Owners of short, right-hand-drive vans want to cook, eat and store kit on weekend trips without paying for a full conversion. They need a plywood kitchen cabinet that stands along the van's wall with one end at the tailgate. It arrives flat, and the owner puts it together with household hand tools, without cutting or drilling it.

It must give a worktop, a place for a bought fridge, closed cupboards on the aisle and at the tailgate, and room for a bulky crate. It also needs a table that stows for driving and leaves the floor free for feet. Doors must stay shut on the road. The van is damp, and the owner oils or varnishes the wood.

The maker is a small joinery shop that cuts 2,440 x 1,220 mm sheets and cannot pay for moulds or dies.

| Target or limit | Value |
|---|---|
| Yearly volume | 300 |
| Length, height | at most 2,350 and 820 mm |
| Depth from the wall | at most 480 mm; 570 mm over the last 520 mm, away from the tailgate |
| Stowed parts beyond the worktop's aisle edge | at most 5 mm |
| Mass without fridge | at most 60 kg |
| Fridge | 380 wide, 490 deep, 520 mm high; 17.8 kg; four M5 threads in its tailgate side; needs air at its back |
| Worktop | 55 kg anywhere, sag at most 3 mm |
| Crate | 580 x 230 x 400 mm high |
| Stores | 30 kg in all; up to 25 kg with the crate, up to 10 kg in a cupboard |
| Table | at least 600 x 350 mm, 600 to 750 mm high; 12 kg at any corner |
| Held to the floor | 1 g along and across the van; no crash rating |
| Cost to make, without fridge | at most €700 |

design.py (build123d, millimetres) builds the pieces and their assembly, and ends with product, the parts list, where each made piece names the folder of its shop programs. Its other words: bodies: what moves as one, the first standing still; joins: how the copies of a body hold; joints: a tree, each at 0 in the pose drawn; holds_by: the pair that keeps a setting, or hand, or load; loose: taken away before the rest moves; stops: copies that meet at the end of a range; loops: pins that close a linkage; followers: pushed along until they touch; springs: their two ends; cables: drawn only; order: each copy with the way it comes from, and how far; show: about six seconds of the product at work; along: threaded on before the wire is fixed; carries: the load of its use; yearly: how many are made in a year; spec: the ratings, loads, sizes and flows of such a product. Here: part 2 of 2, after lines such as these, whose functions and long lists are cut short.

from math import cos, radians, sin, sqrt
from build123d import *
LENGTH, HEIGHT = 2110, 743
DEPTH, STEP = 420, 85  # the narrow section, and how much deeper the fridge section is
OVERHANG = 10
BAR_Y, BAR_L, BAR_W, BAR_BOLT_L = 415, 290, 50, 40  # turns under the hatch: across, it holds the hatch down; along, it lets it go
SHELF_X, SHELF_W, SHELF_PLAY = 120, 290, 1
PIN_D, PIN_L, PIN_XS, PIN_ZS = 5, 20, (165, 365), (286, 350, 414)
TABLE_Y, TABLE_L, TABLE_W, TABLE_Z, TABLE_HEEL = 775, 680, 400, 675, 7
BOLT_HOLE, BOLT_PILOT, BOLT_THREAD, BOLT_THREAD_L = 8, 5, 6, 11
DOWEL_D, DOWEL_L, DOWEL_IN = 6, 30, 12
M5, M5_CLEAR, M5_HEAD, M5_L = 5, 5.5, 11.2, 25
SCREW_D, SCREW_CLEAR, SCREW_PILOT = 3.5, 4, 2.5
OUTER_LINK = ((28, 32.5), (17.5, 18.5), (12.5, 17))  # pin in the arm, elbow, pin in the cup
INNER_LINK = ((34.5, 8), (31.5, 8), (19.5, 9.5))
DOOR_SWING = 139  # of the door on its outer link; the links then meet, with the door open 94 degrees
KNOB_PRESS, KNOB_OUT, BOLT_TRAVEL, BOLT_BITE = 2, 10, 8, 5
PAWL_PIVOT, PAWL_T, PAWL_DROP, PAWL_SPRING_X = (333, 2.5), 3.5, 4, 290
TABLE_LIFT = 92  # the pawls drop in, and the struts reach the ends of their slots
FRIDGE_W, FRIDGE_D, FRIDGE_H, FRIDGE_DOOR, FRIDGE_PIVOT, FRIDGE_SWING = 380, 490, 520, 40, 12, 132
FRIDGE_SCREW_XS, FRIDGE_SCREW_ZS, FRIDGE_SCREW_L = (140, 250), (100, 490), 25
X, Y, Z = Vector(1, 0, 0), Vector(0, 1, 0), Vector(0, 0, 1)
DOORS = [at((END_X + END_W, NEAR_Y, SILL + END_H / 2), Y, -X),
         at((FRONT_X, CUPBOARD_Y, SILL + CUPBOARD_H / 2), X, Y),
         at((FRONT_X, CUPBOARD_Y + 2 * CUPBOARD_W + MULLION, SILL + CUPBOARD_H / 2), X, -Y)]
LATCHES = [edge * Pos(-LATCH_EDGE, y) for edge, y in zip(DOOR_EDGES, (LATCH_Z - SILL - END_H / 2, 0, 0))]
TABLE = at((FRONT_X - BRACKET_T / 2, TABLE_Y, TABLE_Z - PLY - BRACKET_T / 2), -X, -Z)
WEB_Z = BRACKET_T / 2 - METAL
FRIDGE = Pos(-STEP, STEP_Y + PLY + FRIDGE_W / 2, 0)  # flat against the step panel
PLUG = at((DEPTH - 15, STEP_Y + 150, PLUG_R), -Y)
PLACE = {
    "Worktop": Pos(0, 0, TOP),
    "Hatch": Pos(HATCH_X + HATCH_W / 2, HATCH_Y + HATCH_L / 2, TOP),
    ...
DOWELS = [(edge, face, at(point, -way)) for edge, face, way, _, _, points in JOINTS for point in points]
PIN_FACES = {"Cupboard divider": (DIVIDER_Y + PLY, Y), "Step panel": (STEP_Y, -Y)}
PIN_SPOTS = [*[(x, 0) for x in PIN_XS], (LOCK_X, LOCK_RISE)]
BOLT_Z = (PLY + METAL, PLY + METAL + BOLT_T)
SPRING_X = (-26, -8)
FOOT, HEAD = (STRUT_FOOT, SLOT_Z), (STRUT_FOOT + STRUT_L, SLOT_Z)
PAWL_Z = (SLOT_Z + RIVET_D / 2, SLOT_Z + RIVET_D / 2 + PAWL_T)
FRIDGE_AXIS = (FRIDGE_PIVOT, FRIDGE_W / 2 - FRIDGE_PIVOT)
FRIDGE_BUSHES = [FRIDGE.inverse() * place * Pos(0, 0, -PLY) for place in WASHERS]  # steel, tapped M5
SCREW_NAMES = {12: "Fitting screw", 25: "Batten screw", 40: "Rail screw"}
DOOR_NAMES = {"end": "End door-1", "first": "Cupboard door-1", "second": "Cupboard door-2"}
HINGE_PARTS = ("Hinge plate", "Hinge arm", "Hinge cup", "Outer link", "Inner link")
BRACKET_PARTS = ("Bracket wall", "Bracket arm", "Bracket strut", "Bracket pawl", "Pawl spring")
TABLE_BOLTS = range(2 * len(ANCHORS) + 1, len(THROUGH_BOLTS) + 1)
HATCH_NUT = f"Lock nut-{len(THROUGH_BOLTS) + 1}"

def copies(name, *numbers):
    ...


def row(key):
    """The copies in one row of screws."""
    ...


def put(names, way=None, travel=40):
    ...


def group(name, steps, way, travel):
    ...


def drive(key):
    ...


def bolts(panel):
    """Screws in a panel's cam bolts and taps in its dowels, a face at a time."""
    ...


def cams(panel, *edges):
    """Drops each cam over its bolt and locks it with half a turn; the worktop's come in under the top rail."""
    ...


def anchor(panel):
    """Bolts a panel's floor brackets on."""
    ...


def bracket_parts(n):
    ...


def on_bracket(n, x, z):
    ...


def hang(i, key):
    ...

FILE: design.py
def door_motion(i, key):
    """Bodies, joints and loop of one door, its four-bar hinges and its latch."""
    axes, n, hinges = Plane(DOORS[i]), i + 1, (2 * i + 1, 2 * i + 2)
    leaf, outer, inner, knob, bolt = (f"{key} {part}" for part in ("door", "outer links", "inner links", "knob", "bolt"))

    def pivot(xz):
        return {"at": (DOORS[i] * Pos(xz[0], 0, xz[1])).position, "axis": axes.y_dir}

    def seat(x):
        return (LATCHES[i] * Pos(x, 0, sum(BOLT_Z) / 2)).position

    return {
        "bodies": {leaf: [DOOR_NAMES[key], *copies("Hinge cup", *hinges), *row(f"{key} cups"), *row(f"{key} latch"),
                          f"Latch ring-{n}", f"Latch case-{n}", f"Latch spring-{n}"],
                   outer: copies("Outer link", *hinges), inner: copies("Inner link", *hinges),
                   knob: [f"Latch knob-{n}"], bolt: [f"Latch bolt-{n}"]},
        "joints": [{"name": outer, "type": "hinge", "on": "carcass", "moves": outer, **pivot(OUTER_LINK[0])},
                   {"name": inner, "type": "hinge", "on": "carcass", "moves": inner, **pivot(INNER_LINK[0])},
                   # Open, the door swings free; shut, the latch bolt holds it behind the strike.
                   {"name": leaf, "type": "hinge", "on": outer, "moves": leaf, **pivot(OUTER_LINK[2]),
                    "range": [0, DOOR_SWING], "after": {knob: KNOB_OUT}, "holds_by": "hand"},
                   # The knob's spring and the heart cam that parks it are inside the bought case and undrawn
                   {"name": knob, "type": "slide", "on": leaf, "moves": knob, "at": LATCHES[i].position, "axis": -axes.z_dir,
                    "range": [-KNOB_PRESS, KNOB_OUT], "holds_by": [f"Latch case-{n}", f"Latch knob-{n}"]},
                   {"name": bolt, "type": "slide", "on": leaf, "moves": bolt, "at": seat(0), "axis": -axes.x_dir, "range": [0, BOLT_TRAVEL]}],
        "loops": [{"between": [leaf, inner], **pivot(INNER_LINK[2])}],
        "followers": [{"joint": bolt, "between": [f"Latch bolt-{n}", f"Latch knob-{n}"], "toward": -1}],
        "springs": [{"copy": f"Latch spring-{n}", "from": [leaf, seat(SPRING_X[0])], "to": [bolt, seat(SPRING_X[1])]}],
        "stops": [{"joint": leaf, "at": 0, "between": [DOOR_NAMES[key], f"Door stop-{n}"]},
                  {"joint": leaf, "at": DOOR_SWING, "between": [f"Outer link-{hinges[0]}", f"Inner link-{hinges[0]}"]},
                  *[{"joint": knob, "at": end, "between": [f"Latch knob-{n}", f"Latch case-{n}"]} for end in (-KNOB_PRESS, KNOB_OUT)]],
    }


def of_doors(word):
    return [item for i, key in enumerate(DOOR_NAMES) for item in door_motion(i, key)[word]]


def doors_at(value, part, *keys):
    return {f"{key} {part}": value for key in keys or DOOR_NAMES}


STEEL, WHITE = {"finish": "nickel", "material": "steel DC01"}, {"finish": "white plastic", "material": "acetal (POM)"}
CUP_HINGE = "concealed inset hinge, 35 mm cup, 95 degrees, unsprung, with 9 mm cruciform mounting plate"
FOLDING_BRACKET = "self-locking folding table bracket 350 mm, 50 kg a pair"
PUSH_LATCH = "push-button latch with pop-out knob"
FRIDGE_UNIT = "compressor fridge 46 L, 12/24 V 40 W, with thermostat, fuse and travel catch"

product = {
    "name": "Plywood camper kitchen pod",
    "yearly": 300,
    "pieces": {
        **{name: {"folder": name.lower().replace(" ", "_"), "material": "plywood", "finish": "birch plywood"} for name in PLACE},
        "Cam": {"bought": "connector cam 15 for 15 mm board", "finish": "zinc steel", "material": "zinc"},
        "Cam bolt": {"bought": "connector bolt 6 x 24 for a 5 mm hole", "finish": "zinc steel", "material": "cold-heading steel C10C",
                     "threads": [{"male": True, "d": BOLT_THREAD, "pitch": -2, "from": [0, 0, 0], "to": [0, 0, -BOLT_THREAD_L]}]},
        "Dowel": {"bought": f"fluted beech dowel {DOWEL_D} x {DOWEL_L}", "finish": "beech", "material": "beech"},
        **{name: {"bought": CUP_HINGE, **STEEL} for name in HINGE_PARTS},
        "Latch knob": {"bought": PUSH_LATCH, **WHITE},
        **{name: {"bought": PUSH_LATCH, "finish": "black plastic", "material": "acetal (POM)"} for name in ("Latch case", "Latch bolt")},
        "Latch spring": {"bought": PUSH_LATCH, "finish": "steel", "material": "spring steel"},
        "Latch ring": {"bought": "ribbed latch rosette for a 20 mm bore", **WHITE},
        "Strike": {"bought": "flat strike plate 50 x 20 x 1.5", **STEEL},
        **{name: {"bought": FOLDING_BRACKET, "finish": "zinc steel", "material": "structural steel S355"} for name in BRACKET_PARTS[:-1]},
        "Pawl spring": {"bought": FOLDING_BRACKET, "finish": "steel", "material": "spring steel"},
        "Floor bracket": {"bought": "angle bracket 50 x 50 x 50 x 2.5", "finish": "zinc steel", "material": "galvanised steel DX51D"},
        "Through bolt": {"bought": f"ISO10642 M5x{M5_L}", "finish": "zinc steel"},
        "Hatch bolt": {"bought": f"ISO10642 M5x{BAR_BOLT_L}", "finish": "zinc steel"},
        "Lock nut": {"bought": "ISO7040 M5"},
        **{name: {"bought": f"WOOD {SCREW_D}x{length}"} for length, name in SCREW_NAMES.items()},
        "Shelf pin": {"bought": f"ISO2338 {PIN_D}x{PIN_L}"},
        "Fridge screw": {"bought": f"ISO7380 M5x{FRIDGE_SCREW_L}"},
        "Wave washer": {"bought": "DIN137 M5"},
        "Washer": {"bought": "penny washer 5.3 x 20 x 1.2", "finish": "zinc steel", "material": "steel DC01"},
        "Magnetic catch": {"bought": "magnetic catch 6 kg", **WHITE},
        "Keeper": {"bought": "steel keeper disc 22 x 2", **STEEL},
        "Towel holder": {"bought": "self-adhesive push-in towel holder", "finish": "white plastic", "material": "ABS"},
        "Fridge": {"bought": FRIDGE_UNIT, "finish": "black plastic", "material": "ABS", "grams": 15300,
                   "threads": [{"male": False, "d": 5, "pitch": 0.8, "from": bush.position, "to": (bush * Pos(0, 0, -14)).position}
                               for bush in FRIDGE_BUSHES]},
        "Fridge door": {"bought": FRIDGE_UNIT, "finish": "black plastic", "material": "ABS", "grams": 2500},
        "Plug": {"bought": "12/24 V DC vehicle plug with 10 A fuse, on the fridge's two-core lead", "finish": "black plastic", "material": "ABS"},
    },
    "bodies": {
        "carcass": ["Front frame-1"],
        **{body: names for i, key in enumerate(DOOR_NAMES) for body, names in door_motion(i, key)["bodies"].items()},
        "hatch": ["Hatch-1", "Hatch bolt-1", HATCH_NUT, *copies("Washer", 5, 6), "Shelf pin-7"],
        "hatch bar": ["Hatch bar-1"],
        "table": ["Table leaf-1", "Keeper-1", *copies("Bracket arm", 1, 2), *copies("Pawl spring", 1, 2), *row("leaf"), *row("keeper")],
        "struts": copies("Bracket strut", 1, 2),
        "pawls": copies("Bracket pawl", 1, 2),
        "fridge door": ["Fridge door-1"],
    },
    "joins": [
        *[[f"Latch ring-{n}", name, "press"] for n, name in enumerate(DOOR_NAMES.values(), 1)],
        *[[f"Dowel-{n}", f"{face}-1", "press"] for n, (_, face, _) in enumerate(DOWELS, 1)],
        *[[f"Shelf pin-{n}", f"{name}-1", "press"] for n, name in enumerate([*PIN_FACES] * len(PIN_SPOTS), 1)],
        ["Shelf pin-7", "Hatch-1", "press"],
        *[["Adjustable shelf-1", name, "rests"] for name in copies("Shelf pin", 1, 2, 3, 4)],
        ["Towel holder-1", "Front frame-1", "glue"],  # by its own adhesive back
    ],
    "joints": [
        *of_doors("joints"),
        # Along, at 0, the bar lets the hatch lift off; across, at 90, it holds the hatch down under the worktop for driving.
        {"name": "hatch", "type": "slide", "on": "carcass", "moves": "hatch", "at": PLACE["Hatch"].position, "axis": Z, "range": [0, 150], "loose": True},
        {"name": "hatch bar", "type": "hinge", "on": "hatch", "moves": "hatch bar", "at": PLACE["Hatch bar"].position, "axis": -Z, "range": [0, 90],
         "holds_by": ["Hatch bar-1", "Washer-5"]},  # the lock nut keeps it stiff to turn
        # Level, the table stands on its struts, which the pawls lock; folded, the magnetic catch keeps it.
        {"name": "table", "type": "hinge", "on": "carcass", "moves": "table", "at": TABLE.position, "axis": Y, "range": [0, TABLE_LIFT],
         "holds_by": ["Bracket pawl-1", "Bracket strut-1"]},
        {"name": "struts", "type": "hinge", "on": "carcass", "moves": "struts", "at": on_bracket(1, *FOOT), "axis": Y},
        {"name": "pawls", "type": "hinge", "on": "table", "moves": "pawls", "at": on_bracket(1, *PAWL_PIVOT), "axis": Y, "range": [-0.15, 1.4]},
        {"name": "fridge door", "type": "hinge", "on": "carcass", "moves": "fridge door", "at": FRIDGE.position + Vector(FRIDGE_AXIS), "axis": -Z,
         "range": [0, FRIDGE_SWING], "holds_by": ["Fridge door-1", "Fridge-1"]},  # shut only, by its undrawn travel catch
    ],
    "loops": [*of_doors("loops"), {"between": ["table", "struts"], "type": "slot", "at": on_bracket(1, *HEAD), "axis": Y, "along": Z}],
    "followers": [*of_doors("followers"), {"joint": "pawls", "between": ["Bracket pawl-1", "Bracket strut-1"], "toward": 1}],
    "springs": [*of_doors("springs"), *[{"copy": f"Pawl spring-{n}", "from": ["table", on_bracket(n, PAWL_SPRING_X, WEB_Z)],
                                         "to": ["pawls", on_bracket(n, PAWL_SPRING_X, PAWL_Z[1])]} for n in (1, 2)]],
    "stops": [
        *of_doors("stops"),
        *[{"joint": "hatch bar", "at": end, "between": ["Hatch bar-1", "Shelf pin-7"]} for end in (0, 90)],
        {"joint": "table", "at": 0, "between": ["Keeper-1", "Magnetic catch-1"]},
        {"joint": "table", "at": TABLE_LIFT, "between": ["Bracket arm-1", "Bracket strut-1"]},
        {"joint": "fridge door", "at": 0, "between": ["Fridge door-1", "Fridge-1"]},
        {"joint": "fridge door", "at": FRIDGE_SWING, "between": ["Fridge door-1", "Far end-1"]},
    ],
    "cables": [{"d": 6, "finish": "black rubber", "through": [
        ["carcass", FRIDGE.position + (445, 70, 40), Y], ["carcass", FRIDGE.position + (468, 150, 21), (1, 0, -0.3)],
        ["carcass", FRIDGE.position + (492, 100, 6), -Y], ["carcass", PLUG.position, -Y]]}],
    "order": [
        put("Front frame-1"), *bolts("Front frame"), *anchor("Front frame"),
        *group("bin", [put("End divider-1"), *bolts("End divider"), *anchor("End divider"), put("Bin shelf-1", Y), *cams("End divider", "Bin shelf"),
                       *group("cupboard divider", [put("Cupboard divider-1"), *bolts("Cupboard divider"), *anchor("Cupboard divider")], Y, 40),
                       *cams("Cupboard divider", "Bin shelf")], X, 40),
        put("Hinge post-2", X), *cams("Front frame"),
        put(copies("Strike", 2, 3), X), drive("front strikes"), *hang(1, "first"), *hang(2, "second"),
        put(copies("Door stop", 2, 3), X), drive("front stops"),
        put("Top rail-1", X), drive("End divider"), drive("Cupboard divider"),

        put("End rail-1", -Y), *cams("End divider", "End rail"),
        put("Cupboard rail-1", Y), *cams("Cupboard divider", "Cupboard rail"),
        *group("near end", [put("Near end-1"), *bolts("Near end"), put("Hinge post-1", Y), *cams("Near end", "Hinge post"),
                            put("Strike-1", Y), drive("end strike"), *hang(0, "end"), put("Door stop-1", Y), drive("end stop")], -Y, 100),
        *cams("Near end", "Front frame", "Top rail", "End rail"),
        *group("step", [put("Step panel-1"), *bolts("Step panel"), *anchor("Step panel")], Y, 60),
        *cams("Step panel", "Front frame", "Top rail", "Cupboard rail"),
        *group("fridge shelf", [put("Fridge shelf-1"), put(copies("Cubby lip", 1, 2), Z), drive("front lip"), drive("rear lip")], Y, 40),
        put("Low rail-1", Y), *cams("Step panel", "Fridge shelf", "Low rail"),
        *group("far end", [put("Far end-1"), *bolts("Far end")], Y, 40), *cams("Far end"),
        *group("worktop", [put("Worktop-1"), *bolts("Worktop")], Z, 40), *cams("Worktop"),
        put(["Magnetic catch-1", "Towel holder-1"], -X), drive("catch"),
        {"put": copies("Through bolt", *TABLE_BOLTS), "path": [X * 40, -Z * 40, X * DEPTH]},  # they come in under the top rail
        *group("table", [put("Table leaf-1"), put("Keeper-1", X), put(bracket_parts(1), X), put(bracket_parts(2), X),
                         drive("leaf"), drive("keeper")], -X, 60),
        {"put": copies("Lock nut", *TABLE_BOLTS), "path": [-X * 9, -Z * (TABLE_W + 20), -X * 60]},
        put(["Fridge-1", "Fridge door-1"], -X, FRIDGE_D + 20),
        put("Plug-1", X),  # it comes on the fridge's lead
        *[put(copies(name, 1, 2, 3, 4), -Y) for name in ("Washer", "Wave washer", "Fridge screw")],
        put(copies("Shelf pin", 1, 3), Y), put(copies("Shelf pin", 2, 4), -Y),
        {"group": "shelf", "steps": [put("Adjustable shelf-1"), put("Shelf lip-1", Z), drive("shelf lip")]},
        {"put": ["@shelf"], "path": [Z * 20, X * (SHELF_W + 40)]},
        put("Shelf pin-5", Y), put("Shelf pin-6", -Y),
        *group("hatch", [put("Hatch-1"), put("Shelf pin-7", -Z), put("Hatch bolt-1", Z), put("Washer-5", -Z), put("Hatch bar-1", -Z),
                         put("Washer-6", -Z), put(HATCH_NUT, -Z)], Z, 50),
    ],
    "show": [
        {"move": doors_at(-KNOB_PRESS, "knob"), "seconds": 0.3},
        {"move": doors_at(KNOB_OUT, "knob"), "seconds": 0.4},
        {"move": doors_at(DOOR_SWING, "door"), "seconds": 1.4},
        {"move": {"table": TABLE_LIFT}, "seconds": 1.6},
        {"move": {"table": 90}, "seconds": 0.4},
        {"move": {"hatch bar": 90}, "seconds": 0.5},
        {"move": {"hatch bar": 0}, "seconds": 0.5},
        {"move": {"hatch": 150, "fridge door": 90}, "seconds": 1.6},
    ],
    "carries": [{"on": ["Worktop-1"], "newtons": 650}, {"on": ["Hatch-1"], "newtons": 650}, {"on": ["Bin shelf-1"], "newtons": 300},
                {"on": ["Fridge shelf-1"], "newtons": 100}, {"on": ["Adjustable shelf-1"], "newtons": 100},
                {"on": ["Table leaf-1"], "newtons": 160}],
    # The pod stands by itself; before the van is driven, its five floor brackets are screwed down.
    "spec": {"size": [LENGTH, DEPTH + STEP + OVERHANG, HEIGHT], "grams": 53900 + 17800, "volts": 12, "watts": 40},
}
